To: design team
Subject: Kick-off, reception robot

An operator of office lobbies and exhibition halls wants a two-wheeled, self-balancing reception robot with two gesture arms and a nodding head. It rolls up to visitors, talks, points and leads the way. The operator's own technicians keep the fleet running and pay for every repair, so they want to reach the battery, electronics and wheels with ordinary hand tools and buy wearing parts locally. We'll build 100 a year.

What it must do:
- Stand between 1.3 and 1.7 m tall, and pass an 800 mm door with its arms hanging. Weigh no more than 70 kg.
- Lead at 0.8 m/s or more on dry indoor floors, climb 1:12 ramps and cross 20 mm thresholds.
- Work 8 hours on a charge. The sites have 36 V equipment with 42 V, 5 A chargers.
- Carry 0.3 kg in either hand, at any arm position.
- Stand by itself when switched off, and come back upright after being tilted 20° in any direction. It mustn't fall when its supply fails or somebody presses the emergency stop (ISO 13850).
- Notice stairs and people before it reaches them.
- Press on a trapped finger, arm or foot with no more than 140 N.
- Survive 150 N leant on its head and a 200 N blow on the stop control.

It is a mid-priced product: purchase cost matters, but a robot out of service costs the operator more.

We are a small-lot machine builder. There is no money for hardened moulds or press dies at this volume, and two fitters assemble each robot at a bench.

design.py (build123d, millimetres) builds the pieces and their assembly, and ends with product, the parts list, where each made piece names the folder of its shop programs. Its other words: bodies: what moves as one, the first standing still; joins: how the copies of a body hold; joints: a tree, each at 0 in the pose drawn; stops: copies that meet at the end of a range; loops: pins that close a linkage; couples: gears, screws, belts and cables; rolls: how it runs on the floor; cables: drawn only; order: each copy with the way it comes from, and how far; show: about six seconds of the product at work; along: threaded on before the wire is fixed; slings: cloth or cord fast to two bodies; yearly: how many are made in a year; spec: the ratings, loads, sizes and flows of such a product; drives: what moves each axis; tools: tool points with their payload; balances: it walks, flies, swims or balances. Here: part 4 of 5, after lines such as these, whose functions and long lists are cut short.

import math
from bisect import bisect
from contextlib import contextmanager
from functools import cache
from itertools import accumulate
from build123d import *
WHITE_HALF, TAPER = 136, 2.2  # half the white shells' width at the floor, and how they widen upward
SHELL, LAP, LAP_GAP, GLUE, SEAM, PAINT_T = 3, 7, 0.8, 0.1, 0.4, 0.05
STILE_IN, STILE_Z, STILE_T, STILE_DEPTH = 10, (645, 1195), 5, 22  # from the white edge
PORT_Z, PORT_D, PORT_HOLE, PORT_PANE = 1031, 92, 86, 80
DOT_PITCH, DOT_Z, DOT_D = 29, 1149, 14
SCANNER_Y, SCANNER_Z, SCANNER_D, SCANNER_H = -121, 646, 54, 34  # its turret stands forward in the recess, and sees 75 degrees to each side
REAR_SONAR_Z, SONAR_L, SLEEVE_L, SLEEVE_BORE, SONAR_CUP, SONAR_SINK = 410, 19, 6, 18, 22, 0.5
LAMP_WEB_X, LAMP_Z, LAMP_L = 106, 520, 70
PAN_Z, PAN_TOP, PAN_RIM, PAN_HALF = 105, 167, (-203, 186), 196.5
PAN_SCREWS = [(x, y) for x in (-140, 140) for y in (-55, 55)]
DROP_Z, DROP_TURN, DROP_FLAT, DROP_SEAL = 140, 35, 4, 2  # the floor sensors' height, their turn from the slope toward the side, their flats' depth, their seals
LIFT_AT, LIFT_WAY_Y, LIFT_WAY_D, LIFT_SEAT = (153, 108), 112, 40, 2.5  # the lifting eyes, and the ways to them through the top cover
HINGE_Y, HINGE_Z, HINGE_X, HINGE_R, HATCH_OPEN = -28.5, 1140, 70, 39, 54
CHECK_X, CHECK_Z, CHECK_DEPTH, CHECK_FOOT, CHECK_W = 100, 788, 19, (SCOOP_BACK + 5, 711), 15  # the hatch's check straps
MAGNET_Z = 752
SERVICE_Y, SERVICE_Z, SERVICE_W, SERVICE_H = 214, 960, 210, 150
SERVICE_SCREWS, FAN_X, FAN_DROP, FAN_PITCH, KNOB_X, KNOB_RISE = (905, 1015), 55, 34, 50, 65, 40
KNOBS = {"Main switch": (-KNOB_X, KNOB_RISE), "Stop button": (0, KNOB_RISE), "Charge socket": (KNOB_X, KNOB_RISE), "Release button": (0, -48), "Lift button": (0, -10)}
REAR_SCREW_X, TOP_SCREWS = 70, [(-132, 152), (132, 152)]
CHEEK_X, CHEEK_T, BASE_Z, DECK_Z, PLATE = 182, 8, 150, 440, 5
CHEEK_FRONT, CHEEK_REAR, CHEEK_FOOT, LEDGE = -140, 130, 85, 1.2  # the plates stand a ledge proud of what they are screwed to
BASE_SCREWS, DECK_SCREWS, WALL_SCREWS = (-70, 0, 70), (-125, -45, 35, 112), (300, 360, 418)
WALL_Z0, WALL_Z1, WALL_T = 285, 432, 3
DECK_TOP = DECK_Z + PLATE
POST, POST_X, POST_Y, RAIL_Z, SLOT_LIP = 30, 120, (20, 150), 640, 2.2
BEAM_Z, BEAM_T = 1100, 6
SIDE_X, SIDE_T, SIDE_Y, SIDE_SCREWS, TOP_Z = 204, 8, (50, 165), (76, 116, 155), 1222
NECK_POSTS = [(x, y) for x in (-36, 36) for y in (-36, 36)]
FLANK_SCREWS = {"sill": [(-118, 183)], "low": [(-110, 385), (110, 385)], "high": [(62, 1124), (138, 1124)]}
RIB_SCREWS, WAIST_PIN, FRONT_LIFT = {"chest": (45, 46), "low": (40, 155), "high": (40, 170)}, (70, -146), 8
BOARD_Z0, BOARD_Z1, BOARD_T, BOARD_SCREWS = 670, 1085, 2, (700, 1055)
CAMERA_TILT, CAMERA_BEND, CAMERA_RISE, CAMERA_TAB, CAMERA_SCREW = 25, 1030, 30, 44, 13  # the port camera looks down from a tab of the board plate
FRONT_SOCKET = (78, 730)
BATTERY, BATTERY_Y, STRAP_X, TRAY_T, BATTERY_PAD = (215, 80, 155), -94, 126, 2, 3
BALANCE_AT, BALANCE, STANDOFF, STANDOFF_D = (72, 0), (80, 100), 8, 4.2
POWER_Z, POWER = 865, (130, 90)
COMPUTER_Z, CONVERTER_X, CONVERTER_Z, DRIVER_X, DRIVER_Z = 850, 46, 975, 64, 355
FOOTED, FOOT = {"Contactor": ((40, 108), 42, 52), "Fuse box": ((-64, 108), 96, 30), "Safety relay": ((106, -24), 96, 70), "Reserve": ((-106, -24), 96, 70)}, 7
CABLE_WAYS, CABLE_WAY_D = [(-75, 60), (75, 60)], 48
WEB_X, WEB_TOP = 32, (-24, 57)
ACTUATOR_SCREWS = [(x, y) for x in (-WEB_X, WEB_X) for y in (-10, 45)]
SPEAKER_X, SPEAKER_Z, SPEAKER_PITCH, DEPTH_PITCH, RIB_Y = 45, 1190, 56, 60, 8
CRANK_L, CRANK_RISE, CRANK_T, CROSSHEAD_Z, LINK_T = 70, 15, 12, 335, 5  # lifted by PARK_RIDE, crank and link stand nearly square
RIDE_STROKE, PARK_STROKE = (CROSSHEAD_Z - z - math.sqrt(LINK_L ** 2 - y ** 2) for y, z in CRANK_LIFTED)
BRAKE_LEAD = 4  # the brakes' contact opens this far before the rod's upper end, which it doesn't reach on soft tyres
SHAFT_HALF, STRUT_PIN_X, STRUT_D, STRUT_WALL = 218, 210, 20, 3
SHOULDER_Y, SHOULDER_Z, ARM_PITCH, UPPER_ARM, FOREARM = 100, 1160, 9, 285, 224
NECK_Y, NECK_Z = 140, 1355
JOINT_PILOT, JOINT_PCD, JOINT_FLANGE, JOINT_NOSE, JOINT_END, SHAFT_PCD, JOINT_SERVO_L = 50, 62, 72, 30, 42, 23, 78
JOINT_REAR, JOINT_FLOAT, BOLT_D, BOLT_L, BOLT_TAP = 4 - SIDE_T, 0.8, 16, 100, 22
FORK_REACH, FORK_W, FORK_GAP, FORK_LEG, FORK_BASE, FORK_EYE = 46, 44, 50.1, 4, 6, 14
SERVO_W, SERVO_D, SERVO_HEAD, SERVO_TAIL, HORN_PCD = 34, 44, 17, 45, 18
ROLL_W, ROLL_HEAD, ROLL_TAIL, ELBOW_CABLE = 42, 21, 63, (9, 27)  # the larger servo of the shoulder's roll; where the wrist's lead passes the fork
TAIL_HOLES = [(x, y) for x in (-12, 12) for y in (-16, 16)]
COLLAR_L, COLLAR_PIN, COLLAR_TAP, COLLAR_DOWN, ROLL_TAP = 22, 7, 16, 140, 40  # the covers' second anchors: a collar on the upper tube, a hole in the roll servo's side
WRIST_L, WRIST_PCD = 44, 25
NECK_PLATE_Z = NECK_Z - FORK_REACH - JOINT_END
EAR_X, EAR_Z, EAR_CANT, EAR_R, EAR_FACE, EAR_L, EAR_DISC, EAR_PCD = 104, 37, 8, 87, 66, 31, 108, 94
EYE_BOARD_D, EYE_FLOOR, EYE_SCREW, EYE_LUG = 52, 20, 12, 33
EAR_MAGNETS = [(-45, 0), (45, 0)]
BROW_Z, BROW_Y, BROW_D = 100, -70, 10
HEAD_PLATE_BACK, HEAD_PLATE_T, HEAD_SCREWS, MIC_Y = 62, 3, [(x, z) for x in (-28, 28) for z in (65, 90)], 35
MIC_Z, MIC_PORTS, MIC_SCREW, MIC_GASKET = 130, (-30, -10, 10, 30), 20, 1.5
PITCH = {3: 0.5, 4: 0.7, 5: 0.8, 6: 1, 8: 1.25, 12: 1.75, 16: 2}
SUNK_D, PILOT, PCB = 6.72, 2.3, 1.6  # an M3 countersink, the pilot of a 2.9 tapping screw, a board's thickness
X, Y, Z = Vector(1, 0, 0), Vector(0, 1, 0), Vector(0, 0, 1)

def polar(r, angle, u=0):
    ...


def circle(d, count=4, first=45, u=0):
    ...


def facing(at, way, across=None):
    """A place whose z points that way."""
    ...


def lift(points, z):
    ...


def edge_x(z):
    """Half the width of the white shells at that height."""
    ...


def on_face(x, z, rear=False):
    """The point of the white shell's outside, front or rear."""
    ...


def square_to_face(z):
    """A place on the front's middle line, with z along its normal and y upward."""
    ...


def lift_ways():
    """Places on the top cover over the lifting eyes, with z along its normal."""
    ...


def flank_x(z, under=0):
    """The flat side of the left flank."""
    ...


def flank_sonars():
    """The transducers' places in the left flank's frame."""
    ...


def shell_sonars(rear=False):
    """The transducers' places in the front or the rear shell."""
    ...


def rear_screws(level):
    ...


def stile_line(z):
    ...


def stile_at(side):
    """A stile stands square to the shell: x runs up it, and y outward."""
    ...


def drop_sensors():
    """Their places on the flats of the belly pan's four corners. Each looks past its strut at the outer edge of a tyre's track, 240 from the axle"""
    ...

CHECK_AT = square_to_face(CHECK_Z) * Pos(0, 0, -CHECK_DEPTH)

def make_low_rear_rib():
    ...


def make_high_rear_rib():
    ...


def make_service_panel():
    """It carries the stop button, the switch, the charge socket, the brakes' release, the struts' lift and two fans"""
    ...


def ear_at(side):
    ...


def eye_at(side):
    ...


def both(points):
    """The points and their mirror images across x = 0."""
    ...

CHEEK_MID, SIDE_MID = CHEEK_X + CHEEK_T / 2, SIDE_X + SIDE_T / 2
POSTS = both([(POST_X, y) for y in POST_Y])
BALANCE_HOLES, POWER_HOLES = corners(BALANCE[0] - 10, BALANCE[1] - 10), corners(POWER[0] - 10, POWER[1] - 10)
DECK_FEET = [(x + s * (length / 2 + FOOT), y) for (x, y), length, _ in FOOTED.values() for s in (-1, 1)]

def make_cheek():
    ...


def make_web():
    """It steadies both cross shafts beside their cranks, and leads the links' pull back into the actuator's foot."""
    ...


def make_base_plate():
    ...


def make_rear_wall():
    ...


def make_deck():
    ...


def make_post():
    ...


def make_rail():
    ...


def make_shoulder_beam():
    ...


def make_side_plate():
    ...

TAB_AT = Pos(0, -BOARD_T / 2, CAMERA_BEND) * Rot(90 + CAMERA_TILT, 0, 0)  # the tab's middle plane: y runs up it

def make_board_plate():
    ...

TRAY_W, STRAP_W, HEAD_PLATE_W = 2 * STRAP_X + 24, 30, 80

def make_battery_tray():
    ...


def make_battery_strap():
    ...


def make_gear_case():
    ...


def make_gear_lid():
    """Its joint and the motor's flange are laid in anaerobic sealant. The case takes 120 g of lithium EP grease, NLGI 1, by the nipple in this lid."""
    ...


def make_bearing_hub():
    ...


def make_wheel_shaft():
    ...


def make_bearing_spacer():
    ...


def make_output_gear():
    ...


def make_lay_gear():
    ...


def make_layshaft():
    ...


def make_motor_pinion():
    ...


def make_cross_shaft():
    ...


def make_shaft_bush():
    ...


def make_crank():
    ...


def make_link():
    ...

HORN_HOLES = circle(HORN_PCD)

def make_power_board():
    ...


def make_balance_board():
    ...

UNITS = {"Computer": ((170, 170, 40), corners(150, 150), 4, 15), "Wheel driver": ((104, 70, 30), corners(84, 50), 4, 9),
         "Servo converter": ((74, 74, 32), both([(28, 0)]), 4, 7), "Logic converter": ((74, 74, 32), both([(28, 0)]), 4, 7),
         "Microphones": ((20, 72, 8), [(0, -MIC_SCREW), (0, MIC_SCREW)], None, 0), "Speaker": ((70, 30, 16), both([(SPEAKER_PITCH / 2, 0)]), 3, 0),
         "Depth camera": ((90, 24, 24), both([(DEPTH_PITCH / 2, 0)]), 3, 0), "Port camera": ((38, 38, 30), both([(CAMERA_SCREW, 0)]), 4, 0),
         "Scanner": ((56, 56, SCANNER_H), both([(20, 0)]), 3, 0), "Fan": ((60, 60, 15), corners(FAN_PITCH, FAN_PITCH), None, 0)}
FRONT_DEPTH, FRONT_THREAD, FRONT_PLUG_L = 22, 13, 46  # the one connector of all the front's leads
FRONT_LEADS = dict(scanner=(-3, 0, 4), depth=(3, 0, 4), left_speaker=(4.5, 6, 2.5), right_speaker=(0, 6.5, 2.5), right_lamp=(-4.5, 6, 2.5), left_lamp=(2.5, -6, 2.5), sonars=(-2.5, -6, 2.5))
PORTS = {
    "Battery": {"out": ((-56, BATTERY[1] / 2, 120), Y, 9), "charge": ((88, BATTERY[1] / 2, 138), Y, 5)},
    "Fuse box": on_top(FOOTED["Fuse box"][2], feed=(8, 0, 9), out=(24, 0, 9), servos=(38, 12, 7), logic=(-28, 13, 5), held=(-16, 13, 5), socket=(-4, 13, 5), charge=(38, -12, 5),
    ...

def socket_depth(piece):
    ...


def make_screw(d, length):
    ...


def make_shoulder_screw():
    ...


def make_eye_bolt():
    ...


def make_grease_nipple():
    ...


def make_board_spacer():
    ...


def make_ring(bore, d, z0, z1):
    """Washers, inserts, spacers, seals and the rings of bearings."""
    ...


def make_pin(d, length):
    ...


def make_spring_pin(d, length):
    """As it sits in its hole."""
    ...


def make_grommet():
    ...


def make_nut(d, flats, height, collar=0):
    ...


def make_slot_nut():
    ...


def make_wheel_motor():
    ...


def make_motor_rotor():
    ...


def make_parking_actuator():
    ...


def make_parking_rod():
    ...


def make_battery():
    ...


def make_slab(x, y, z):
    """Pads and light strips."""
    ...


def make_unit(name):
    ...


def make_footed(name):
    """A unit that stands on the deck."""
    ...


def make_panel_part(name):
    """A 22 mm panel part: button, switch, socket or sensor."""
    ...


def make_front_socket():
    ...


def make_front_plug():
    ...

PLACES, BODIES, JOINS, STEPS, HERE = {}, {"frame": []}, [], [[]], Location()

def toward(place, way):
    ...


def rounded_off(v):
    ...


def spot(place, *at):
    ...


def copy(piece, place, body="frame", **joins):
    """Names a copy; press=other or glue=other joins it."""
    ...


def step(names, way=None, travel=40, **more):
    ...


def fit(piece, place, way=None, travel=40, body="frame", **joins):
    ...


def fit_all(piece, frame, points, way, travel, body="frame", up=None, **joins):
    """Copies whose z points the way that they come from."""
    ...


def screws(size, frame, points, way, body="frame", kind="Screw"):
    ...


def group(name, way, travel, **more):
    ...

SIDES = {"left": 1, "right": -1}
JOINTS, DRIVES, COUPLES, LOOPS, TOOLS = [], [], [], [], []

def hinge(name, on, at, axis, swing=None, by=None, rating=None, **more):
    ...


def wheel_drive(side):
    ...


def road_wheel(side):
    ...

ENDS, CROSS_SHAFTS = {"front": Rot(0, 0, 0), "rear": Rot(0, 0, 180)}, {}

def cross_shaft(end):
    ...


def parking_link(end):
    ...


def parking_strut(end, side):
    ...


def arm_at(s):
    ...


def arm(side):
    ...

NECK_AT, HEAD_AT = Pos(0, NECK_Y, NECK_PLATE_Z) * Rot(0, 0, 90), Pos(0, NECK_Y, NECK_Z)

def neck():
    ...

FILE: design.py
def head():
    plate = HEAD_AT * Rot(0, 0, 90) * Pos(0, 0, SERVO_TAIL)
    fit("Head plate", plate, Z, 15, "head")
    screws("M3x8", plate, lift(TAIL_HOLES, HEAD_PLATE_T), Z, "head")
    with group("back of the head", Y, 110):
        back = fit("Head back", HEAD_AT, body="head")
        fit_all("Insert M4", HEAD_AT, [(x, HEAD_PLATE_BACK, z) for x, z in HEAD_SCREWS], -Y, 10, "head", press=back)
        array = HEAD_AT * Pos(0, MIC_Y, MIC_Z - MIC_GASKET + 0.5) * Rot(0, 0, 90)
        fit("Microphone gasket", array, -Z, 10, "head")
        fit("Microphones", array * Pos(0, 0, -8), -Z, 10, "head")
        screws("2.9x16", array, lift(UNITS["Microphones"][1], -8), -Z, "head", "Tapping screw")
    screws("M4x10", HEAD_AT, [(x, HEAD_PLATE_BACK - HEAD_PLATE_T, z) for x, z in HEAD_SCREWS], -Y, "head")
    with group("face", -Y, 110):
        front, brow = fit("Head front", HEAD_AT, body="head"), HEAD_AT * facing((0, BROW_Y, BROW_Z), -Y, X)
        fit("Visor", HEAD_AT, -Y, 30, "head", glue=front)
        fit("Brow camera", brow, Y, 25, "head")
        screws("2.9x9.5", brow, both([(13, 0, -3)]), -Z, "head", "Tapping screw")
        for side, s in SIDES.items():
            eye = HEAD_AT * eye_at(s)
            with group(f"{side} eye board", toward(eye, -Z), 70):
                fit("Eye carrier", eye * Pos(0, 0, -EYE_FLOOR), body="head")
                fit("Eye board", eye * Pos(0, 0, -EYE_FLOOR), toward(eye, Z), 10, "head")
                screws("2.9x9.5", eye, both([(EYE_SCREW, 0, PCB - EYE_FLOOR)]), Z, "head", "Tapping screw")
            screws("2.9x9.5", eye, both([(EYE_LUG, 0, -EYE_FLOOR - 3)]), -Z, "head", "Tapping screw")
            guide = fit("Eye ring", eye, toward(eye, Z), 20, "head", glue=front)
            fit("Eye lens", eye * Pos(0, 0, -4), toward(eye, Z), 15, "head", glue=guide)
    for side, s in SIDES.items():
        ear = HEAD_AT * ear_at(s)
        shell = fit("Ear", ear, toward(ear, Z), 20, "head")
        screws("2.9x9.5", ear, lift(circle(EAR_PCD), 3), Z, "head", "Tapping screw")
        seated = fit_all("Magnet", ear, lift(EAR_MAGNETS, EAR_L - 9.02), Z, 12, "head", glue=shell)
        with group(f"{side} ear disc", toward(ear, Z), 15):  # it is pulled off with a sucker, to reach the screws
            disc = fit("Ear disc", ear * Pos(0, 0, EAR_L - 3), body="head")
            step([copy("Magnet", ear * Pos(*at, EAR_L - 6), "head", glue=disc, magnet=other) for at, other in zip(EAR_MAGNETS, seated)], toward(ear, -Z), 10)


def unit(name, at, way, size, thickness, across_=X, points=None):
    """A boxed unit, screwed through the plate that it stands on."""
    place = facing(at, way, across_)
    fit(name, place, way, 15)
    screws(size, place, lift(points or UNITS[name][1], -thickness), -Z)


def parking_gear():
    """Deck, posts, webs and linkage go together on the bench, where a driver reaches the links' screws."""
    with group("parking gear", -X, 50):
        fit("Deck", Pos(0, 0, DECK_Z))
        fit_all("Grommet", HERE, lift(CABLE_WAYS, DECK_Z), Z, 12)
        fit_all("Pin 6x12", HERE, lift(both([WAIST_PIN]), DECK_Z), Z, 12, press="Deck-1")
        step([copy("Post", Pos(x, y, DECK_TOP)) for x, y in POSTS], Z, 20)
        screws("M8x20", HERE, lift(POSTS, DECK_Z), -Z)
        for s in (1, -1):
            fit("Rail", facing((s * POST_X, POST_Y[0] + POST / 2, RAIL_Z), Y, X), X * s, 40)
        for y, way in ((POST_Y[0] - POST / 2, -1), (POST_Y[1] + POST / 2, 1)):  # heavy washers bridge the slots' lips
            fit_all("Washer M8", HERE, both([(POST_X, y, RAIL_Z)]), Y * way, 10)
            screws("M8x50", HERE, both([(POST_X, y + 4 * way, RAIL_Z)]), Y * way)
        actuator = step([copy("Parking actuator", Pos(0, 0, DECK_TOP)), copy("Parking rod", Pos(0, 0, CROSSHEAD_Z), "parking rod")], Z, 130)
        with group("cross shafts and webs", -Z, 130):
            for end in ENDS:
                with group(f"{end} cross shaft", toward(ENDS[end], -Y), 150):
                    cross_shaft(end)
            for k in (1, -1):
                fit("Web", Pos(k * WEB_X - CHEEK_T / 2, 0, 0), X * k, SHAFT_HALF)
        screws("M4x20", HERE, lift(ACTUATOR_SCREWS, DECK_TOP + 5), Z)
        JOINTS.append({"name": "parking rod", "type": "slide", "on": "frame", "moves": "parking rod", "at": [0, 0, CROSSHEAD_Z], "axis": [0, 0, -1], "range": [0, round(PARK_STROKE, 2)]})
        DRIVES.append({"joint": "parking rod", "by": actuator, "rated": 440, "peak": 440, "speed": 42})
        for end in ENDS:
            parking_link(end)


def chassis():
    fit("Base plate", Pos(0, 0, BASE_Z - PLATE))
    board = Pos(*BALANCE_AT, BASE_Z)
    fit_all("Board spacer", board, lift(BALANCE_HOLES, 0), Z, 15)
    fit("Balance board", board * Pos(0, 0, STANDOFF), Z, 15)
    screws("M3x6", board, lift(BALANCE_HOLES, STANDOFF + PCB), Z)
    for side, s in SIDES.items():
        with group(f"{side} drive", X * s, 210):
            wheel_drive(side)
        screws("M4x14", HERE, [(s * CHEEK_MID, y, BASE_Z - PLATE) for y in BASE_SCREWS], -Z)
        if s > 0:
            parking_gear()
        screws("M4x14", HERE, [(s * CHEEK_MID, y, DECK_TOP) for y in DECK_SCREWS], Z)
    with group("rear wall", Y, 45):
        fit("Rear wall", Pos(0, CHEEK_REAR, 0))
        for s in (1, -1):
            unit("Wheel driver", (s * DRIVER_X, CHEEK_REAR, DRIVER_Z), -Y, "M4x8", WALL_T, points=[(k * s * 42, k * 25) for k in (-1, 1)])
    screws("M4x12", HERE, both([(CHEEK_MID, CHEEK_REAR + WALL_T, z) for z in WALL_SCREWS]), Y)


BOARD_Y, INNER_FACE = POST_Y[0] - POST / 2, POST_X - POST / 2
POWER_AT = facing((0, BOARD_Y - BOARD_T + STANDOFF, POWER_Z), Y, X)
FRONT_SOCKET_AT = facing((FRONT_SOCKET[0], BOARD_Y - BOARD_T, FRONT_SOCKET[1]), -Y, X)


def electrics():
    for piece, (at, _, _) in FOOTED.items():
        fit(piece, Pos(*at, DECK_TOP), Z, 20)
    for foot in lift(DECK_FEET, DECK_TOP + 5):
        screws("M4x10", HERE, [foot], Z)
    tray = Pos(0, BATTERY_Y, DECK_TOP + TRAY_T)
    fit("Battery tray", tray * Pos(0, 0, -TRAY_T) * Rot(0, 0, 90), Z, 20)
    fit("Battery", tray, Z, 30)
    with group("strap", Z, 180):
        strap = fit("Battery strap", tray)
        fit("Battery pad", tray * Pos(0, 0, BATTERY[2] - 1), -Z, 15, glue=strap)
    screws("M5x10", tray, both([(STRAP_X, 0, TRAY_T)]), Z)
    for z in BOARD_SCREWS:
        step([copy("Slot nut", facing((s * POST_X, BOARD_Y + SLOT_LIP, z), -Y, X)) for s in (1, -1)], Z, BEAM_Z - z + 15)
    for z in SERVICE_SCREWS:
        step([copy("Slot nut", facing((s * (INNER_FACE + SLOT_LIP), POST_Y[1], z), X * -s, Y)) for s in (1, -1)], Z, BEAM_Z - z + 15)
    with group("board plate", -Y, 50):
        plate, front = fit("Board plate", Pos(0, BOARD_Y, 0)), BOARD_Y - BOARD_T
        step([copy("Standoff", POWER_AT * Pos(x, y, -STANDOFF), press=plate) for x, y in POWER_HOLES], -Y, 12)
        fit("Power board", POWER_AT, Y, 15)
        screws("M3x8", POWER_AT, lift(POWER_HOLES, PCB), Z)
        unit("Computer", (0, front, COMPUTER_Z), -Y, "M4x8", BOARD_T)
        tab = Pos(0, BOARD_Y, 0) * TAB_AT * Pos(0, CAMERA_RISE, BOARD_T / 2)
        unit("Port camera", tab.position, toward(tab, Z), "M4x8", BOARD_T)
        fit("Front socket", FRONT_SOCKET_AT, -Y, 30)
        fit_all("Panel nut", FRONT_SOCKET_AT, [(0, 0, -BOARD_T)], -Z, 25)
        for name, s in (("Servo converter", 1), ("Logic converter", -1)):
            unit(name, (s * CONVERTER_X, BOARD_Y, CONVERTER_Z), Y, "M4x8", BOARD_T)
    screws("M5x10", HERE, both([(POST_X, BOARD_Y - BOARD_T, z) for z in BOARD_SCREWS]), -Y)
    with group("service panel", Y, 50):
        fit("Service panel", HERE)
        for piece, (x, z) in KNOBS.items():
            fit_all(piece, HERE, [(x, SERVICE_Y + 4, SERVICE_Z + z)], Y, 50)
            fit_all("Panel nut", HERE, [(x, SERVICE_Y, SERVICE_Z + z)], -Y, 45)
        for s in (1, -1):
            unit("Fan", (s * FAN_X, SERVICE_Y, SERVICE_Z - FAN_DROP), -Y, "M4x25", 4)
            fit_all("Locknut M4", PLACES["Fan"][-1], lift(UNITS["Fan"][1], UNITS["Fan"][0][2]), Z, 10)
    for s in (1, -1):
        screws("M5x16", HERE, [(s * (INNER_FACE - 8), POST_Y[1], z) for z in SERVICE_SCREWS], X * -s)


def rear_rib_on(level, floor):
    with group(f"{level} rear rib", Z, 20):
        rib = fit(f"{level.capitalize()} rear rib", HERE)
        fit_all("Insert M3", HERE, [p - Y * 3.4 for p in rear_screws(level)], Y, 10, press=rib)
    screws("M4x10", HERE, lift(both([RIB_SCREWS[level]]), floor + 5), Z)


def shoulders():
    rear_rib_on("low", DECK_TOP)
    with group("shoulder beam", Z, 20):
        fit("Shoulder beam", Pos(0, 0, BEAM_Z))
        step([copy("Side plate", Pos(s * SIDE_MID - SIDE_T / 2, 0, 0)) for s in (1, -1)], Z, 20)
        screws("M4x14", HERE, both([(SIDE_MID, y, BEAM_Z) for y in SIDE_SCREWS]), -Z)
    screws("M8x20", HERE, lift(POSTS, BEAM_Z + BEAM_T), Z)
    rear_rib_on("high", BEAM_Z + BEAM_T)
    with group("top plate", Z, 20):
        spacers = [(x, NECK_Y + y) for x, y in NECK_POSTS]
        fit("Top plate", Pos(0, 0, TOP_Z))
        fit_all("Neck spacer", HERE, lift(spacers, TOP_Z + BEAM_T), Z, 15)
        screws("M5x16", HERE, lift(spacers, TOP_Z), -Z)
        # With the top cover's two plugs out, it is lifted and tethered by these, on slings that rise past the ears to a spreader 400 wide.
        fit_all("Eye bolt", HERE, lift(both([LIFT_AT]), TOP_Z + BEAM_T), Z, 22, up=Y)
        fit_all("Washer M8", HERE, lift(both([LIFT_AT]), TOP_Z), -Z, 20)
        fit_all("Locknut M8", HERE, lift(both([LIFT_AT]), TOP_Z - 4), -Z, 15)
    screws("M4x14", HERE, both([(SIDE_MID, y, TOP_Z + BEAM_T) for y in SIDE_SCREWS]), Z)


def sonars(name, shell, at, places, inward):
    """Their seat is bonded on with its silicone sleeves in it, while plugs in the shell's holes align it."""
    way, floors = places[0].z_axis.direction, [place * Pos(0, 0, -SONAR_L) for place in places]
    with group(f"{name} sonar seat", inward, 25):
        cups = fit(f"{name.capitalize()} sonar seat", at, glue=shell)
        sleeves = [fit_all("Sonar sleeve", at, [floor.position], way, 25, press=cups)[0] for floor in floors]
    for floor, sleeve_ in zip(floors, sleeves):
        fit_all("Sonar", at, [floor.position], way, 25, up=Z, press=sleeve_)


def flank_on(side):
    s = SIDES[side]
    at, sided = Pos(s * WHITE_HALF, 0, 0) * Rot(0, s * TAPER, 0), lambda v: Vector(s * v.X, v.Y, v.Z)
    with group(f"{side} flank", X * s, 160):
        shell = fit(f"{side.capitalize()} flank", at)
        for level, x in (("sill", CHEEK_X + CHEEK_T), ("low", CHEEK_X + CHEEK_T), ("high", SIDE_X + SIDE_T)):
            step([copy(f"{level.capitalize()} pad", facing((s * x, y, z), X * s, Z), glue=shell) for y, z in FLANK_SCREWS[level]], X * -s, 20)
        sonars(side, shell, at, [facing(sided(p.position), sided(p.z_axis.direction)) for p in flank_sonars()], Vector(-s, 1, 0).normalized())
    for level, size in (("sill", "M3x12"), ("low", "M3x20"), ("high", "M3x25")):
        screws(size, HERE, [(s * (flank_x(z) - 0.2), y, z) for y, z in FLANK_SCREWS[level]], X * s, kind="Sunk screw")


def front():
    chest, catch, port = RIB_SCREWS["chest"], square_to_face(MAGNET_Z), square_to_face(PORT_Z)
    outward = toward(port, Z)
    with group("front", None, None, path=[[0, 0, FRONT_LIFT], [0, -140, 0]]):  # its ribs are bonded in a jig that has the deck's pins and the beam's holes
        shell = fit("Front shell", HERE)
        fit("Waist rib", HERE, Y, 30, glue=shell)
        step([copy("Stile", stile_at(s), glue=shell) for s in (1, -1)], Y, 40)
        sonars("front", shell, HERE, shell_sonars(), Y)
        for side, s in SIDES.items():
            with group(f"{side} lamp", Y, 40):
                lens_ = fit(f"{side.capitalize()} lamp", HERE, glue=shell)
                fit("Light strip", facing((s * (LAMP_WEB_X + 3), on_face(LAMP_WEB_X, LAMP_Z).Y + 19, LAMP_Z), X * s, Z), Y, 25, glue=lens_)
        with group("scoop", Y, 40):
            scoop = fit("Scoop", HERE, glue=shell)
            fit("Magnet", catch * Pos(0, 0, -SHELL - 6.1), toward(catch, Z), 10, glue=scoop)
            fit("Scanner", Pos(0, SCANNER_Y, SCANNER_Z), Y, 65)
            screws("M3x10", HERE, both([(20, SCANNER_Y, SCANNER_Z - 4)]), -Z)
        with group("chest rib", Y, 70):
            rib = fit("Chest rib", HERE, glue=shell)
            fit_all("Insert M4", HERE, lift(both([chest]), BEAM_Z + BEAM_T), -Z, 10, press=rib)
            neck_ = fit("Hatch hinge", HERE, -Y, 60, "hatch")
            for s in (1, -1):
                fit_all("Pin 4x20", HERE, [(s * (HINGE_X + 10), HINGE_Y, HINGE_Z)], X * -s, 24, glue=rib)
                unit("Speaker", (s * SPEAKER_X, RIB_Y, SPEAKER_Z), -Y, "M3x10", 4)
            unit("Depth camera", (0, RIB_Y - 12, DOT_Z), -Y, "M3x20", 16)
        with group("hatch with its port", outward, 30):
            hatch = fit("Hatch", port, body="hatch", glue=neck_)
            fit("Hatch bar", HERE, toward(CHECK_AT, -Z), 15, "hatch", glue=hatch)
            bezel = fit("Port ring", port, outward, 15, "hatch", glue=hatch)
            fit("Port window", port, outward, 10, "hatch", glue=bezel)
            fit("Magnet", catch * Pos(0, 0, -SHELL - 3.1), toward(catch, -Z), 10, "hatch", glue=hatch)
        step([copy("Check strap", Pos(s * CHECK_X, 0, 0)) for s in (1, -1)], Y, 40)
        for end, body_ in ((CHECK_AT * Rot(180, 0, 0), "hatch"), (facing((0, *CHECK_FOOT), Y, X), "frame")):
            fit_all("Washer M3", end, both([(CHECK_X, 0, 1)]), Z, 5, body_)
            screws("2.9x9.5", end, both([(CHECK_X, 0, 1.5)]), Z, body_, "Tapping screw")
    screws("M4x12", HERE, lift(both([chest]), BEAM_Z), -Z)
    fit("Front plug", FRONT_SOCKET_AT, -Y, 12)  # it and those two screws are reached through the open hatch
    hinge("hatch", "frame", (0, HINGE_Y, HINGE_Z), -X, [0, HATCH_OPEN], holds_by="hand")  # its weight shuts it, and the magnets keep it shut


def lay_out():
    chassis()
    electrics()
    shoulders()
    neck()
    for side in SIDES:
        flank_on(side)
    for side in SIDES:
        for end in ENDS:
            parking_strut(end, side)
    for side in SIDES:
        road_wheel(side)
        arm(side)
    front()
    top = fit("Top cover", HERE, Z, 190)
    screws("M4x10", HERE, lift(TOP_SCREWS, TOP_Z + BEAM_T + 4), Z)
    for place in lift_ways():
        fit("Blanking plug", place * Pos(0, 0, -LIFT_SEAT), toward(place, Z), 10, press=top)
    head()
    with group("back", Y, 70):
        sonars("rear", fit("Rear shell", HERE), HERE, shell_sonars(True), -Y)
    screws("M3x8", HERE, rear_screws("low") + rear_screws("high"), Y, kind="Sunk screw")
    with group("belly pan", -Z, 70):
        tray = fit("Belly pan", HERE)
        fit_all("Pan spacer", HERE, lift(PAN_SCREWS, PAN_Z + SHELL), Z, 30, glue=tray)
        for place in drop_sensors():
            fit("Sensor seal", place, toward(place, Z), 10)
            fit("Drop sensor", place * Pos(0, 0, 0.8 * DROP_SEAL), toward(place, Z), 30)
            fit_all("Panel nut", place, [(0, 0, -SHELL)], -Z, 25)
    screws("M4x45", HERE, lift(PAN_SCREWS, PAN_Z - PAINT_T), -Z)


lay_out()


# ---------------------------------------------------------------- parts list
def thread(d, at, way, depth, male=False, pitch=None):
    return {"male": male, "d": d, "pitch": pitch or PITCH[d], "from": rounded_off(Vector(at)), "to": rounded_off(Vector(at) + Vector(way) * depth)}


def taps(d, points, way, depth):
    return [thread(d, p, way, depth) for p in points]


def made(material, finish, *names):
    return {name: {"folder": name.lower().replace(" ", "_"), "material": material, "finish": finish} for name in names}


def bought(what, grams, finish="black plastic", material="mild steel S235", threads=None):
    return {"bought": what, "grams": grams, "finish": finish, "material": material, **({"threads": threads} if threads else {})}


WHITE, BLACK, ALU = "#f4f4f6 paint", "#0c0c12 paint", "aluminium 6061-T6"
MOTOR = "brushless servo motor 36 V 350 W, 80 flange, sealed shaft 14 x 30 with a cross hole, with Hall sensors, 1000 line encoder and spring brake"
ACTUATOR = ("linear actuator 24 V 4 A 500 N, holds 2500 N, self-locking Tr12x3 lead screw, with soft start, a current limit set for 440 N, an overload cut-off after 0.5 s of stalling at it and its signal, adjustable limit switches, "
            f"potentiometer and an adjustable position contact 2 A, set to open {BRAKE_LEAD} mm before the end of travel")
SHOULDER, NECK = (f"hollow-shaft servo actuator 24 V, {rating}, 12 bit output encoder, output bearing for 1000 N axial" for rating in ("150:1, 12 N m rated, 24 N m peak, its current limited to 10 N m upward and 6 N m downward, with spring brake", "50:1, 2 N m rated, 4 N m peak"))
ROLL_SERVO, BUS_SERVO, WRIST = (f"bus servo 24 V, {rating}, 12 bit encoder" for rating in (
    "300:1, 5 N m rated, 10 N m peak, its current limited to 3 N m one way, horn and idler in 20 mm ball bearings for 1000 N", "270:1, 2 N m rated, its current limited to 3 N m peak at the elbow and 4 N m at the head", "190:1, 1 N m rated, 2 N m peak"))
TYRE, THIN_BEARING = "tyre 52-406 with rim tape and a tube with a bent Schrader valve", "ball bearing 6806-2RS 30 x 42 x 7"
UNIT_NAMES = {"Computer": ("fanless computer 12 V 35 W, 170 x 170, with CAN, RS-485 and audio amplifier", 900), "Wheel driver": ("brushless servo driver 36 V, 15 A rated, 30 A peak, CAN, with brake output, brake release input and braking clamp", 260),
              "Servo converter": ("DC-DC converter 36 V to 24 V 15 A", 290), "Logic converter": ("DC-DC converter 36 V to 12 V 10 A", 280),
              "Microphones": ("USB microphone array 5 V with hub and two lamp outputs", 15), "Speaker": ("speaker 4 ohm 5 W", 45), "Depth camera": ("USB depth camera 5 V", 75),
              "Port camera": ("USB time-of-flight depth camera 5 V, field 90 x 65 degrees, 0.3 to 4 m", 70), "Scanner": ("USB laser scanner 5 V 2.5 W", 130), "Fan": ("fan 24 V 1.5 W, 60 x 15", 35)}
MOULDED = {"Fan": "PBT-GF30", "Speaker": "ABS"}
PANEL_THREAD = [thread(22, (0, 0, 0), -Z, 14, True, 1)]
HORN_THREADS = [t for s in (-1, 1) for t in taps(3, [(x, s * FORK_GAP / 2, z) for x, z in HORN_HOLES], Y * -s, 7)]
STANDARD = {"Screw": "ISO4762", "Sunk screw": "ISO10642", "Tapping screw": "TAPPING", "Pin": "ISO2338"}
PIECES = {
    **made("ABS", WHITE, "Front shell", "Rear shell", "Hatch", "Wheel cover", "Shoulder cap"), **made("ABS", "white plastic", "Cap web", "Stile"),
    **made("ABS", BLACK, "Left flank", "Right flank", "Belly pan"),
    **made("PA12", WHITE, "Top cover", "Scoop"), **made("PA12", BLACK, "Head front", "Head back"), **made("PETG", BLACK, "Service panel"),
    **made("resin", WHITE, "Outer arm cover", "Inner arm cover", "Rear ribbed cover", "Front ribbed cover", "Rear forearm cover", "Front forearm cover", "Cuff", "Ear"),
    **made("resin", "#d9c9a3 paint", "Left hand", "Right hand"), **made("resin", "#c4c4cc paint", "Hub cap"),
    **made("PA12", "#c3c8dc plastic", "Left lamp", "Right lamp"),
    **made("PA12", "dark grey plastic", "Chest rib", "Waist rib", "Low rear rib", "High rear rib", "Hatch hinge", "Hatch bar", "Eye carrier", "Sill pad", "Low pad", "High pad",
           "Front sonar seat", "Rear sonar seat", "Left sonar seat", "Right sonar seat"),
    **made("resin", "#0b0e2c plastic", "Visor"),
    **made("acrylic", "#2a3fb0 plastic", "Ear disc"), **made("acrylic", "#b9c6f5 plastic", "Eye ring"),
    **made("acrylic", "#10142e plastic", "Eye lens"), **made("acrylic", "#8f7b4a plastic", "Port window"),
    **made("acetal (POM)", "black plastic", "Shaft bush", "Roller"), **made("ABS", "black plastic", "Pan spacer"),
    **made(ALU, "aluminium", "Cheek", "Web", "Base plate", "Deck", "Shoulder beam", "Side plate", "Top plate", "Neck plate", "Neck spacer", "Gear case", "Gear lid", "Bearing hub",
           "Crank", "Joint housing", "Joint shaft", "Joint spacer", "Tube socket", "Tube collar", "Upper tube", "Fore tube", "Port ring", "Cover spacer"),
    **made(ALU, "black anodised aluminium", "Fork", "Strut hub", "Strut tip"),
    **made("aluminium 6063-T6", "aluminium", "Post", "Rail"),
    **made("aluminium 5052-H32", "aluminium", "Rear wall", "Board plate", "Battery tray", "Battery strap", "Head plate"), **made("aluminium 5052-H32", "#15161c paint", "Wheel"),
    **made("case-hardening steel 16MnCr5", "steel", "Output gear", "Lay gear", "Layshaft", "Motor pinion"),
    **made("steel C45", "steel", "Wheel shaft", "Bearing spacer"), **made("steel C45", "blackened steel", "Wheel flange"),
    **made("mild steel S235", "zinc steel", "Link"),
    **made("alloy steel 42CrMo4", "blackened steel", "Cross shaft"),
    **made("structural steel S355", "chrome", "Left strut", "Right strut", "Rear strut"),  # as precision tube the grade is sold as E355
    **made("FR4", "green plastic", "Power board", "Balance board", "Eye board"),
    **{name: {"bought": f"{STANDARD[kind]} {size}"} for name in PLACES for kind, _, size in [name.rpartition(" ")] if kind in STANDARD},
    **{f"{kind} {ring_} ring": {"bought": f"BEARING {kind}"} for kind in ("6205", "6900") for ring_ in ("outer", "inner")},
    **{name: bought(f"coiled spring pin ISO 8748 {size}", round(math.prod(map(int, size.split("x"))) * int(size[0]) / 200, 1), "blackened steel", "spring steel")
       for name in PLACES for kind, _, size in [name.rpartition(" ")] if kind == "Spring pin"},
    "Washer M3": {"bought": "ISO7089 M3"}, "Locknut M4": {"bought": "ISO10511 M4"}, "Locknut M8": {"bought": "ISO7040 M8"},
    "Grommet": bought("rubber grommet 42 x 48 for 5 mm plate", 6, "black rubber", "rubber EPDM"),
    "Check strap": bought("polyester webbing strap 15 x 1 with two eyelets", 6, "black fabric", "fabric"),
    "Insert M3": {"bought": "INSERT M3x4"}, "Insert M4": {"bought": "INSERT M4x6"}, "Standoff": {"bought": "STANDOFF M3x8"}, "Magnet": {"bought": "MAGNET 10x3"},
    "Washer M8": bought("heavy washer DIN 6340 8.4 x 23 x 4", 11, "blackened steel"),
    "Eye bolt": bought("lifting eye bolt ISO 3266 M8, shank 20, 200 kg", 55, "zinc steel", threads=[thread(8, (0, 0, 0), -Z, 20, True)]),
    "Grease nipple": bought("grease nipple DIN 71412 A M6", 2, "zinc steel", threads=[thread(6, (0, 0, 0), -Z, 5.5, True)]),
    "Sonar sleeve": bought("silicone sleeve for 16 mm transducers", 0.5, "black rubber", "silicone"),
    "Microphone gasket": bought("foam gasket of the microphone array, 1.5 thick", 0.2, "black foam", "foam"),
    "Washer M16": bought("heavy washer DIN 6340 17 x 45 x 6", 64, "blackened steel"), "Locknut M16": {"bought": "ISO7040 M16"},
    "6806 outer ring": bought(THIN_BEARING, 16, "steel"), "6806 inner ring": bought(THIN_BEARING, 10, "steel"),
    "Lip seal": bought("radial shaft seal 35 x 52 x 7", 14, "black rubber", "rubber NBR"),
    "Key": bought("parallel key DIN 6885 A 8 x 7 x 25", 10, "steel"),
    "Slot nut": bought("slot nut M5 for 8 mm slots, with a sprung ball", 6, "zinc steel", threads=taps(5, [(0, 0, 0)], -Z, 4)),
    "Shoulder screw": bought("shoulder screw 8 x 6, M6 x 10, class 12.9", 10, "blackened steel", threads=[thread(6, (0, 0, -6), -Z, 10, True)]),
    "Hollow bolt": bought("hollow hexagon bolt M16 x 100, bore 12", 85, "zinc steel", threads=[thread(BOLT_D, (0, 0, 30 - BOLT_L), -Z, 30, True)]),
    "Panel nut": bought("panel nut M22 x 1", 3, material="PA6", threads=[thread(22, (0, 0, 0), Z, 5, pitch=1)]),
    "Board spacer": bought("hexagon spacer M3 x 8, male and female", 1.5, "brass", "brass C360", [thread(3, (0, 0, 0), -Z, PLATE, True), thread(3, (0, 0, STANDOFF), -Z, 6)]),
    "Rim": bought("bicycle rim 20 inch, ETRTO 406 x 25, single wall, mill finish, undrilled but for its valve hole", 460, "aluminium", ALU),
    "Tyre": bought(TYRE, 610, "black rubber", "rubber NR"), "Valve": bought(TYRE, 10, "steel", "brass C360"),
    "Push-on washer": bought("push-on washer for a 6 mm shaft", 0.2, "blackened steel", "spring steel"),
    "Blanking plug": bought("blanking plug for a 40 mm hole", 5, "#f4f4f6 rubber", "silicone"), "Sensor seal": bought("rubber washer 22 x 28 x 2", 0.6, "black rubber", "rubber EPDM"),
    "Tube plug": bought("rubber plug for 20 x 3 tube", 1, "black rubber", "rubber EPDM"), "Cable bush": bought("cable bush for a 16 mm hole, bore 12", 0.3, "black rubber", "rubber EPDM"),
    "Wheel motor": bought(MOTOR, 1750, "black paint", ALU), "Motor rotor": bought(MOTOR, 450, "steel"),
    "Parking actuator": bought(ACTUATOR, 750, "aluminium", ALU), "Parking rod": bought(ACTUATOR, 150, "steel", threads=taps(6, [(-CRANK_T, 0, 0)], X, 2 * CRANK_T)),
    "Shoulder servo": bought(SHOULDER, 600, "black paint", ALU), "Shoulder output": bought(SHOULDER, 140, "steel"),
    "Neck servo": bought(NECK, 350, "black paint", ALU), "Neck output": bought(NECK, 120, "steel"),
    "Bus servo": bought(BUS_SERVO, 185, "black paint", ALU, taps(3, lift(TAIL_HOLES, SERVO_TAIL), -Z, 8)),
    "Servo horn": bought(BUS_SERVO, 30, "aluminium", ALU, HORN_THREADS),
    "Roll servo": bought(ROLL_SERVO, 290, "black paint", ALU, taps(3, lift(TAIL_HOLES, ROLL_TAIL), -Z, 8) + taps(3, [(-ROLL_W / 2, 0, ROLL_TAP)], X, 6)),
    "Roll horn": bought(ROLL_SERVO, 50, "aluminium", ALU, HORN_THREADS),
    "Wrist servo": bought(WRIST, 80, "black paint", ALU, taps(3, lift(TAIL_HOLES, WRIST_L), -Z, 8)),
    "Wrist flange": bought(WRIST, 20, "aluminium", ALU, taps(3, lift(circle(WRIST_PCD), 0), Z, 8)),
    "Battery": bought("lithium battery pack 36 V 20.8 Ah with protection board and thermistor", 4300, "#2458c8 plastic", "PVC"),
    "Battery pad": bought("self-adhesive foam pad 160 x 30 x 4", 2, "black foam", "foam"),
    "Contactor": bought("DC contactor 48 V 80 A, two poles, 12 V 6 W coil, with switched precharge", 190, material="PA6"),
    "Fuse box": bought("fuse and relay box 58 V: fuses 40 A, 15 A, 5 A, 3 A and 7.5 A with a blocking diode, one 10 A relay with 12 V coil", 190, material="PA6"),
    "Safety relay": bought("safety relay 12 V, two channels, one instant contact and two 6 A contacts with 2 s off-delay", 200, "#e8c020 plastic", "PA6"),
    "Reserve": bought("standby supply 24 V 6 A with a 1.1 Ah lithium iron phosphate battery, its charger, protection board and thermistor", 400, material="PA6"),
    "Drop sensor": bought("laser time-of-flight floor sensor 5 V, 4 degree beam, 22 mm, one-wire bus", 14, "black plastic", "PA6", PANEL_THREAD),
    "Release button": bought("push button 22 mm, one NO contact 48 V 3 A", 25, "black plastic", "PA6", PANEL_THREAD),
    "Lift button": bought("push button 22 mm, two changeover contacts 24 V 10 A", 30, "black plastic", "PA6", PANEL_THREAD),
    "Front socket": bought("circular panel socket 22 mm, 26 poles 2 A, shielded, keyed", 22, "black plastic", "PA6", PANEL_THREAD + [thread(22, (0, 0, 3), Z, FRONT_THREAD - 3, True, 1)]),
    "Front plug": bought("circular cable plug, 26 poles 2 A, shielded, keyed, with coupling ring", 28, "black plastic", "PA6", [thread(22, (0, 0, 5), Z, FRONT_THREAD - 5, pitch=1)]),
    "Sonar": bought("ultrasonic range sensor 5 V, 40 kHz, 16 mm, one-wire bus", 4, "#2a2a30 plastic", "ABS"), "Light strip": bought("LED strip 24 V 1 W", 3, "white plastic", "PC"),
    "Brow camera": bought("USB camera module 5 V", 6, material="ABS"),
    "Stop button": bought("emergency stop button 22 mm, two NC contacts 24 V 3 A", 45, "red plastic", "PA6", PANEL_THREAD),
    "Main switch": bought("key switch 22 mm, two poles, 48 V 5 A", 30, "stainless steel", "PA6", PANEL_THREAD),
    "Charge socket": bought("charge socket 22 mm 42 V 5 A", 25, "black plastic", "PA6", PANEL_THREAD),
    **{name: bought(*UNIT_NAMES[name], "aluminium" if fins else "black plastic" if name in MOULDED else "black paint", MOULDED.get(name, ALU), d and taps(d, lift(points, 0), Z, 7))
       for name, (_, points, d, fins) in UNITS.items()},
}
PIECES["Wheel cover"]["inside"] = BLACK


# ---------------------------------------------------------------- cables
CABLES, BODY_OF = [], {name: body_ for body_, names in BODIES.items() for name in names}


def plug(name, label, lead_out=0):
    """A cable's end in a copy's socket, and its first corner that far out; the diameter comes last."""
    piece, number = name.rsplit("-", 1)
    kind = "Joint servo" if piece in ("Shoulder servo", "Neck servo") else piece
    (at, way, d), place = PORTS[kind][label], PLACES[piece][int(number) - 1]
    reaches = [-socket_depth(kind)] + [lead_out] * bool(lead_out)
    return [(BODY_OF[name], (place * Pos(Vector(at) + way * reach)).position) for reach in reaches], d


def lead(start, *corners_, end, finish="black rubber"):
    """A cable between two plugs. Corners are points on the frame, or (body, point); each is rounded to four diameters, or as far as its sides allow."""
    (first, d), (last, _) = plug(*start), plug(*end)
    bodies, points = zip(*first, *[(c[0], Vector(c[1])) if isinstance(c[0], str) else ("frame", Vector(c)) for c in corners_], *last[::-1])
    ways, sides = [(b - a).normalized() for a, b in zip(points, points[1:])], [(b - a).length for a, b in zip(points, points[1:])]
    tangents = [0, *(math.tan(math.radians(u.get_angle(v)) / 2) for u, v in zip(ways, ways[1:])), 0]
    through = [(bodies[0], points[0], ways[0])]
    for k, (u, v) in enumerate(zip(ways, ways[1:]), 1):
        r = min(max(4 * d, 1.5 * d / (tangents[k] + 1e-9)), *(sides[j] / (tangents[j] + tangents[j + 1] + 1e-9) for j in (k - 1, k)))
        middle = points[k] + (v - u).normalized() * r * (math.hypot(1, tangents[k]) - 1) if tangents[k] > 0.01 else points[k]
        bend = [(points[k] - u * r * tangents[k], u), (middle, (u + v).normalized()), (points[k] + v * r * tangents[k], v)]
        through += [(bodies[k], p, way) for p, way in (bend if tangents[k] > 0.3 else bend[::2] if tangents[k] > 0.01 else bend[1:2])]
    through.append((bodies[-1], points[-1], ways[-1]))
    kept = [a for a, b in zip(through, through[1:]) if (a[1] - b[1]).length > 0.5] + through[-1:]
    CABLES.append({"d": d, "finish": finish, "through": [[body_, [round(c, 2) + 0 for c in p], [round(c, 3) + 0 for c in way]] for body_, p, way in kept]})


def supply_cables():
    red = "red rubber"
    lead(("Battery-1", "out", 162), end=("Fuse box-1", "feed"), finish=red)
    lead(("Fuse box-1", "out", 58), end=("Contactor-1", "feed", 36), finish=red)
    lead(("Fuse box-1", "servos", 50), end=("Contactor-1", "servo_feed", 28), finish=red)
    lead(("Contactor-1", "left", 36), (88, 55, 533), (88, 55, 422), end=("Wheel driver-1", "feed", 32), finish=red)
    lead(("Contactor-1", "right", 108), (-88, 55, 605), (-88, 55, 422), end=("Wheel driver-2", "feed", 32), finish=red)
    lead(("Contactor-1", "servos", 170), (95, 85, 760), (95, 85, 1042), (72, 50, 1042), end=("Servo converter-1", "feed", 30), finish=red)
    lead(("Servo converter-1", "out", 30), (22, 75, 1042), (44, 75, 960), end=("Power board-1", "feed", 62), finish=red)
    lead(("Fuse box-1", "logic", 490), end=("Main switch-1", "feed", 63), finish=red)
    lead(("Main switch-1", "out", 70), (-22, 80, 1036), end=("Logic converter-1", "feed", 24), finish=red)
    lead(("Fuse box-1", "held", 445), (-26, 70, 920), end=("Logic converter-1", "held", 18), finish=red)
    lead(("Charge socket-1", "out", 50), (70, 126, 940), (70, 126, 700), end=("Fuse box-1", "socket", 170), finish=red)
    lead(("Fuse box-1", "charge", 110), end=("Battery-1", "charge", 40), finish=red)
    lead(("Logic converter-1", "computer", 38), (-70, -25, 1050), end=("Computer-1", "feed", 40), finish=red)
    lead(("Logic converter-1", "balance", 18), (-74, 52, 920), (-72, 44, 400), (-48, 52, 330), (-48, 52, 252), (58, 54, 252), end=("Balance board-1", "feed", 70), finish=red)
    lead(("Reserve-1", "feed", 60), (-82, 76, 660), (-82, 76, 810), end=("Power board-1", "reserve", 63), finish=red)
    lead(("Reserve-1", "brakes", 16), end=("Fuse box-1", "reserve", 56), finish=red)


def safety_cables():
    lead(("Stop button-1", "out", 40), (40, 136, 940), (96, 70, 720), (96, 50, 620), end=("Safety relay-1", "stop", 100))
    lead(("Balance board-1", "safety", 150), (64, 48, 400), (64, 48, 545), end=("Safety relay-1", "board", 30))
    lead(("Safety relay-1", "coil", 20), (50, 70, 520), end=("Contactor-1", "coil", 23))
    lead(("Balance board-1", "hold", 80), (60, 60, 240), (-56, 60, 240), (-56, 60, 330), (-70, 60, 400), (-70, 60, 512), end=("Fuse box-1", "coil", 37))
    lead(("Balance board-1", "struts", 100), (68, 70, 400), (68, 70, 490), (44, 56, 510), (44, 56, 573), end=("Parking actuator-1", "position", 18))
    lead(("Parking actuator-1", "contact", 18), end=("Fuse box-1", "contact", 98))
    lead(("Main switch-1", "sense", 12), (-44, 172, 975), (-44, 140, 940), end=("Power board-1", "key", 123))
    lead(("Release button-1", "out", 40), (-96, 130, 860), (-96, 130, 660), end=("Fuse box-1", "release", 110))
    lead(("Fuse box-1", "left", 14), (-60, 68, 489), (-60, 68, 425), (20, 92, 406), (92, 92, 404), end=("Wheel driver-1", "release", 14))
    lead(("Fuse box-1", "right", 22), (-72, 76, 497), (-72, 76, 406), end=("Wheel driver-2", "release", 16))


def chained(piece, numbers, lead_out):
    for a, b in zip(numbers, numbers[1:]):
        lead((f"{piece}-{a}", "out", lead_out), end=(f"{piece}-{b}", "feed", lead_out))


def chassis_cables():
    lead(("Balance board-1", "link", 170), (76, 44, 400), (76, 44, 640), (19, 57, 720), end=("Power board-1", "link", 44))
    lead(("Power board-1", "parking", 127), end=("Lift button-1", "feed", 44))
    lead(("Lift button-1", "out", 58), (8, 126, 900), (8, 126, 780), (0, 40, 690), end=("Parking actuator-1", "feed", 60))
    lead(("Balance board-1", "left", 90), (92, 118, 250), end=("Wheel driver-1", "can"))
    lead(("Balance board-1", "right", 70), (46, 118, 230), (-36, 118, 230), end=("Wheel driver-2", "can"))
    for k, (side, s) in enumerate(SIDES.items()):
        motor, driver = f"Wheel motor-{k + 1}", f"Wheel driver-{k + 1}"
        lead((motor, "motor", 68), end=(driver, "motor", 32), finish="orange rubber")
        lead((motor, "encoder", 90), (s * 42, 20, 271), (s * 42, 94, 271), end=(driver, "encoder", 49))
        lead(("Balance board-1", f"{side}_sonars", 55), (72 + s * 18, -125, 215), (s * 150, -140, 260), end=(f"Sonar-{1 + 2 * k}", "feed", 22))
        chained("Sonar", (1 + 2 * k, 2 + 2 * k), 10)
    lead(("Balance board-1", "front_sonars", 42), (95.5, -10, 204), (95.5, 56, 208), (88, 76, 260), (92, 68, 400), (92, 68, 470), (78, 72, 640), end=("Front socket-1", "sonars", 47))
    # Rear shell and belly pan each hang on one lead, with a loop that lets them be laid aside and unplugged.
    lead(("Balance board-1", "rear_sonars", 62), (116, -30, 222), (116, 155, 222), (-40, 155, 222), (-40, 160, 262), (90, 160, 262), end=("Sonar-10", "feed", 25))
    chained("Sonar", (10, 9, 11, 12), 10)
    lead(("Balance board-1", "drop", 14), (56, -100, 174), (56, -100, 116), (56, 50, 116), (90, 50, 116), (90, -90, 120), (140, -96, 128), end=("Drop sensor-1", "feed", 24))
    chained("Drop sensor", (1, 2), 11)
    lead(("Drop sensor-2", "out", 24), (-150, -92, 128), (-160, -70, 128), (-160, 88, 128), (-150, 100, 146), end=("Drop sensor-4", "feed", 11))
    chained("Drop sensor", (4, 3), 22)

def torso_cables():
    lead(("Computer-1", "bus", 50), (-20, 40, 715), end=("Power board-1", "bus", 27))
    lead(("Port camera-1", "usb", 12), end=("Computer-1", "port", 40))
    for label, out in (("right_speaker", 11), ("left_speaker", 16), ("scanner", 18), ("depth", 24)):
        z = FRONT_SOCKET[1] + FRONT_LEADS[label][1]
        lead(("Front socket-1", label, out), (PORTS["Computer"][label][0][0], BOARD_Y - BOARD_T + FRONT_DEPTH + out, z), end=("Computer-1", label, COMPUTER_Z - 85 - z))
    lead(("Front socket-1", "left_lamp", 32), (80, 57, 790), end=("Power board-1", "left_lamp", 24))
    lead(("Front socket-1", "right_lamp", 9), (70, 32, 770), (-48, 30, 780), end=("Power board-1", "right_lamp", 17))
    for k, side in enumerate(SIDES, 1):
        lead((f"Fan-{k}", "feed", 66), end=("Power board-1", f"{side}_fan", 50))


def front_cables():
    """All the front's leads end in its one plug. Those from the chest are tied along the left stile."""
    stile = lambda inward, deep: [(edge_x(z) - STILE_IN - inward, stile_line(z).Y + deep, z) for z in (1060, 900, 780)]
    lead(("Scanner-1", "usb", 23), end=("Front plug-1", "scanner", 27))
    lead(("Depth camera-1", "usb", 47), (150, -14, 1090), *stile(9, 14), (128, -62, 730), end=("Front plug-1", "depth", 19))
    lead(("Speaker-1", "feed", 12), (90, 20, 1160), (90, 20, 1123), (90, -6, 1123), (90, -6, 1097), (152, -8, 1097), *stile(9, 19), (128, -55, 737), end=("Front plug-1", "left_speaker", 12))
    lead(("Speaker-2", "feed", 12), (-20, 20, 1160), (84, 20, 1154), (84, 20, 1123), (84, -4, 1123), (84, -4, 1093), (150, -4, 1093), *stile(9, 23), (126, -60, 745),
         end=("Front plug-1", "right_speaker", 17))
    lead(("Light strip-1", "feed", 11), (123, -120, 560), (120, -120, 630), (120, -58, 645), end=("Front plug-1", "left_lamp", 15))
    lead(("Light strip-2", "feed", 11), (-123, -120, 560), (-120, -120, 630), (-120, -58, 645), (20, -56, 720), end=("Front plug-1", "right_lamp", 13))
    lead(("Front plug-1", "sonars", 19), (114, -62, 660), (115, -135, 625), (116, -145, 570), (122, -168, 450), (118, -168, 390), end=("Sonar-6", "feed", 12))
    chained("Sonar", (6, 5, 7, 8), 10)


def arm_cables(side):
    s, k, (shoulder, upper, fore) = SIDES[side], 1 if side == "left" else 2, (f"{side} {link}" for link in ("shoulder", "upper arm", "forearm"))
    at, roll, bend = arm_at(s), f"Roll servo-{k}", f"Bus servo-{k + 1}"
    outward, mouth = at * Rot(0, 0, 90 - 90 * s), SIDE_X - JOINT_SERVO_L - 8
    lead(("Power board-1", side, 95), (s * 18, 108, 1070), end=(f"Shoulder servo-{k}", "feed", 46))
    lead((f"Shoulder servo-{k}", "out", 22), (s * (mouth - 14), SHOULDER_Y, SHOULDER_Z), (s * (mouth + 6), SHOULDER_Y, SHOULDER_Z), (shoulder, spot(outward, -29, 0, 0)),
         (upper, spot(outward, -29, 0, 31)), end=(roll, "head", 10))
    past_saddles = [spot(outward, *p) for p in ((-30, -14, -66), (-24, -24, -76), (-24, -24, -90), (-23, -14, -102), (-23, -12, -152))]
    lead((roll, "side", 11), *[(upper, p) for p in past_saddles + [spot(at, *p) for p in ((-s * 12, 24, -178), (-23, 22, -205), (-23, 24, -228))]], end=(bend, "side", 13))
    # The wrist's lead passes behind the fork. A loose turn round the forearm's tube can pay out 55 mm, and the elbow's whole range takes 20.
    x, y = ELBOW_CABLE
    coil = [(x, y, FORK_REACH - 7), (x, y, 80)] + [(*polar(26, 45 - 45 * turn), 98 + 4.5 * turn) for turn in range(8)] + [(x, y, 150)]
    lead((bend, "head", 7), *[(fore, spot(at, u, v, -UPPER_ARM - down)) for u, v, down in coil], end=(f"Wrist servo-{k}", "side", y - SERVO_W / 2))


def head_cables():
    mouth, fork_top = NECK_PLATE_Z - SIDE_T - JOINT_SERVO_L - 8, NECK_Z - FORK_REACH + FORK_BASE
    lead(("Power board-1", "neck", 80), (-2, 93, 1120), end=("Neck servo-1", "feed", 45))
    lead(("Neck servo-1", "out", 20), (-2, NECK_Y, mouth - 12), (-2, NECK_Y, mouth + 2), ("neck", (-2, NECK_Y, fork_top + 2)), end=("Bus servo-1", "head", 5))
    lead(("Computer-1", "head", 125), (70, 130, 1060), (30, 130, 1140), (2, NECK_Y, mouth - 22), (2, NECK_Y, mouth + 2), ("neck", (2, NECK_Y, fork_top + 9)),
         ("neck", (2, NECK_Y - 32, fork_top + 9)), ("head", spot(HEAD_AT, 6, -38, 70)), end=("Microphones-1", "usb", 25))
    lead(("Microphones-1", "brow", 40), end=("Brow camera-1", "usb", 20))
    for k, side in enumerate(SIDES, 1):
        lead(("Microphones-1", side, 45), end=(f"Eye board-{k}", "feed", 22))


supply_cables()
safety_cables()
chassis_cables()
torso_cables()
front_cables()
for side_ in SIDES:
    arm_cables(side_)
head_cables()

if __name__ == "__main__":
    assembly = Compound(children=[
        *[place * make_base_plate() for place in PLACES["Base plate"]],  # Base plate
        *[place * make_board_spacer() for place in PLACES["Board spacer"]],  # Board spacer
        *[place * make_balance_board() for place in PLACES["Balance board"]],  # Balance board
        *[place * make_screw(3, 6) for place in PLACES["Screw M3x6"]],  # Screw M3x6
        *[place * make_cheek() for place in PLACES["Cheek"]],  # Cheek
        *[place * make_shaft_bush() for place in PLACES["Shaft bush"]],  # Shaft bush
        *[place * make_bearing_hub() for place in PLACES["Bearing hub"]],  # Bearing hub
        *[place * make_gear_case() for place in PLACES["Gear case"]],  # Gear case
        *[place * make_screw(8, 30) for place in PLACES["Screw M8x30"]],  # Screw M8x30
        *[place * make_ring(34.2, 52, 0, 15) for place in PLACES["6205 outer ring"]],  # 6205 outer ring
        *[place * make_ring(25, 33.6, 0, 15) for place in PLACES["6205 inner ring"]],  # 6205 inner ring
        *[place * make_ring(14.3, 22, 0, 6) for place in PLACES["6900 outer ring"]],  # 6900 outer ring
        *[place * make_ring(10, 13.8, 0, 6) for place in PLACES["6900 inner ring"]],  # 6900 inner ring
        *[place * make_layshaft() for place in PLACES["Layshaft"]],  # Layshaft
        *[place * make_lay_gear() for place in PLACES["Lay gear"]],  # Lay gear
        *[place * make_wheel_shaft() for place in PLACES["Wheel shaft"]],  # Wheel shaft
        *[place * make_output_gear() for place in PLACES["Output gear"]],  # Output gear
        *[place * make_bearing_spacer() for place in PLACES["Bearing spacer"]],  # Bearing spacer
        *[place * make_ring(35, 52, 0, 7) for place in PLACES["Lip seal"]],  # Lip seal
        *[place * make_pin(3, 12) for place in PLACES["Pin 3x12"]],  # Pin 3x12
        *[place * make_gear_lid() for place in PLACES["Gear lid"]],  # Gear lid
        *[place * make_grease_nipple() for place in PLACES["Grease nipple"]],  # Grease nipple
        *[place * make_screw(4, 16) for place in PLACES["Screw M4x16"]],  # Screw M4x16
        *[place * make_wheel_motor() for place in PLACES["Wheel motor"]],  # Wheel motor
        *[place * make_motor_rotor() for place in PLACES["Motor rotor"]],  # Motor rotor
        *[place * make_motor_pinion() for place in PLACES["Motor pinion"]],  # Motor pinion
        *[place * make_spring_pin(4, 24) for place in PLACES["Spring pin 4x24"]],  # Spring pin 4x24
        *[place * make_screw(5, 16) for place in PLACES["Screw M5x16"]],  # Screw M5x16
        *[place * make_screw(4, 14) for place in PLACES["Screw M4x14"]],  # Screw M4x14
        *[place * make_cross_shaft() for place in PLACES["Cross shaft"]],  # Cross shaft
        *[place * make_crank() for place in PLACES["Crank"]],  # Crank
        *[place * make_spring_pin(6, 32) for place in PLACES["Spring pin 6x32"]],  # Spring pin 6x32
        *[place * make_link() for place in PLACES["Link"]],  # Link
        *[place * make_shoulder_screw() for place in PLACES["Shoulder screw"]],  # Shoulder screw
        *[place * make_web() for place in PLACES["Web"]],  # Web
        *[place * make_deck() for place in PLACES["Deck"]],  # Deck
        *[place * make_grommet() for place in PLACES["Grommet"]],  # Grommet
        *[place * make_pin(6, 12) for place in PLACES["Pin 6x12"]],  # Pin 6x12
        *[place * make_post() for place in PLACES["Post"]],  # Post
        *[place * make_screw(8, 20) for place in PLACES["Screw M8x20"]],  # Screw M8x20
        *[place * make_rail() for place in PLACES["Rail"]],  # Rail
        *[place * make_ring(8.4, 23, 0, 4) for place in PLACES["Washer M8"]],  # Washer M8
        *[place * make_screw(8, 50) for place in PLACES["Screw M8x50"]],  # Screw M8x50
        *[place * make_parking_actuator() for place in PLACES["Parking actuator"]],  # Parking actuator
        *[place * make_parking_rod() for place in PLACES["Parking rod"]],  # Parking rod
        *[place * make_screw(4, 20) for place in PLACES["Screw M4x20"]],  # Screw M4x20
        *[place * make_rear_wall() for place in PLACES["Rear wall"]],  # Rear wall
        *[place * make_unit("Wheel driver") for place in PLACES["Wheel driver"]],  # Wheel driver
        *[place * make_screw(4, 8) for place in PLACES["Screw M4x8"]],  # Screw M4x8
        *[place * make_screw(4, 12) for place in PLACES["Screw M4x12"]],  # Screw M4x12
        *[place * make_footed("Contactor") for place in PLACES["Contactor"]],  # Contactor
        *[place * make_footed("Fuse box") for place in PLACES["Fuse box"]],  # Fuse box
        *[place * make_footed("Safety relay") for place in PLACES["Safety relay"]],  # Safety relay
        *[place * make_footed("Reserve") for place in PLACES["Reserve"]],  # Reserve
        *[place * make_screw(4, 10) for place in PLACES["Screw M4x10"]],  # Screw M4x10
        *[place * make_battery_tray() for place in PLACES["Battery tray"]],  # Battery tray
        *[place * make_battery() for place in PLACES["Battery"]],  # Battery
        *[place * make_battery_strap() for place in PLACES["Battery strap"]],  # Battery strap
        *[place * make_slab(160, STRAP_W, BATTERY_PAD + 1) for place in PLACES["Battery pad"]],  # Battery pad
        *[place * make_screw(5, 10) for place in PLACES["Screw M5x10"]],  # Screw M5x10
        *[place * make_slot_nut() for place in PLACES["Slot nut"]],  # Slot nut
        *[place * make_board_plate() for place in PLACES["Board plate"]],  # Board plate
        *[place * make_ring(3, STANDOFF_D, 0, STANDOFF) for place in PLACES["Standoff"]],  # Standoff
        *[place * make_power_board() for place in PLACES["Power board"]],  # Power board
        *[place * make_screw(3, 8) for place in PLACES["Screw M3x8"]],  # Screw M3x8
        *[place * make_unit("Computer") for place in PLACES["Computer"]],  # Computer
        *[place * make_unit("Port camera") for place in PLACES["Port camera"]],  # Port camera
        *[place * make_front_socket() for place in PLACES["Front socket"]],  # Front socket
        *[place * make_front_plug() for place in PLACES["Front plug"]],  # Front plug
        *[place * make_unit("Servo converter") for place in PLACES["Servo converter"]],  # Servo converter
        *[place * make_unit("Logic converter") for place in PLACES["Logic converter"]],  # Logic converter
        *[place * make_service_panel() for place in PLACES["Service panel"]],  # Service panel
        *[place * make_panel_part("Main switch") for place in PLACES["Main switch"]],  # Main switch
        *[place * make_nut(22, 27, 5) for place in PLACES["Panel nut"]],  # Panel nut
        *[place * make_panel_part("Stop button") for place in PLACES["Stop button"]],  # Stop button
        *[place * make_panel_part("Charge socket") for place in PLACES["Charge socket"]],  # Charge socket
        *[place * make_panel_part("Release button") for place in PLACES["Release button"]],  # Release button
        *[place * make_panel_part("Lift button") for place in PLACES["Lift button"]],  # Lift button
        *[place * make_unit("Fan") for place in PLACES["Fan"]],  # Fan
        *[place * make_screw(4, 25) for place in PLACES["Screw M4x25"]],  # Screw M4x25
        *[place * make_nut(4, 7, 3.2, 1.8) for place in PLACES["Locknut M4"]],  # Locknut M4
        *[place * make_low_rear_rib() for place in PLACES["Low rear rib"]],  # Low rear rib
        *[place * make_ring(3, 4, -4, 0) for place in PLACES["Insert M3"]],  # Insert M3
        *[place * make_shoulder_beam() for place in PLACES["Shoulder beam"]],  # Shoulder beam
        *[place * make_side_plate() for place in PLACES["Side plate"]],  # Side plate
        *[place * make_eye_bolt() for place in PLACES["Eye bolt"]],  # Eye bolt
        *[place * make_nut(8, 13, 6.8, 2.4) for place in PLACES["Locknut M8"]],  # Locknut M8
        *[place * make_high_rear_rib() for place in PLACES["High rear rib"]],  # High rear rib
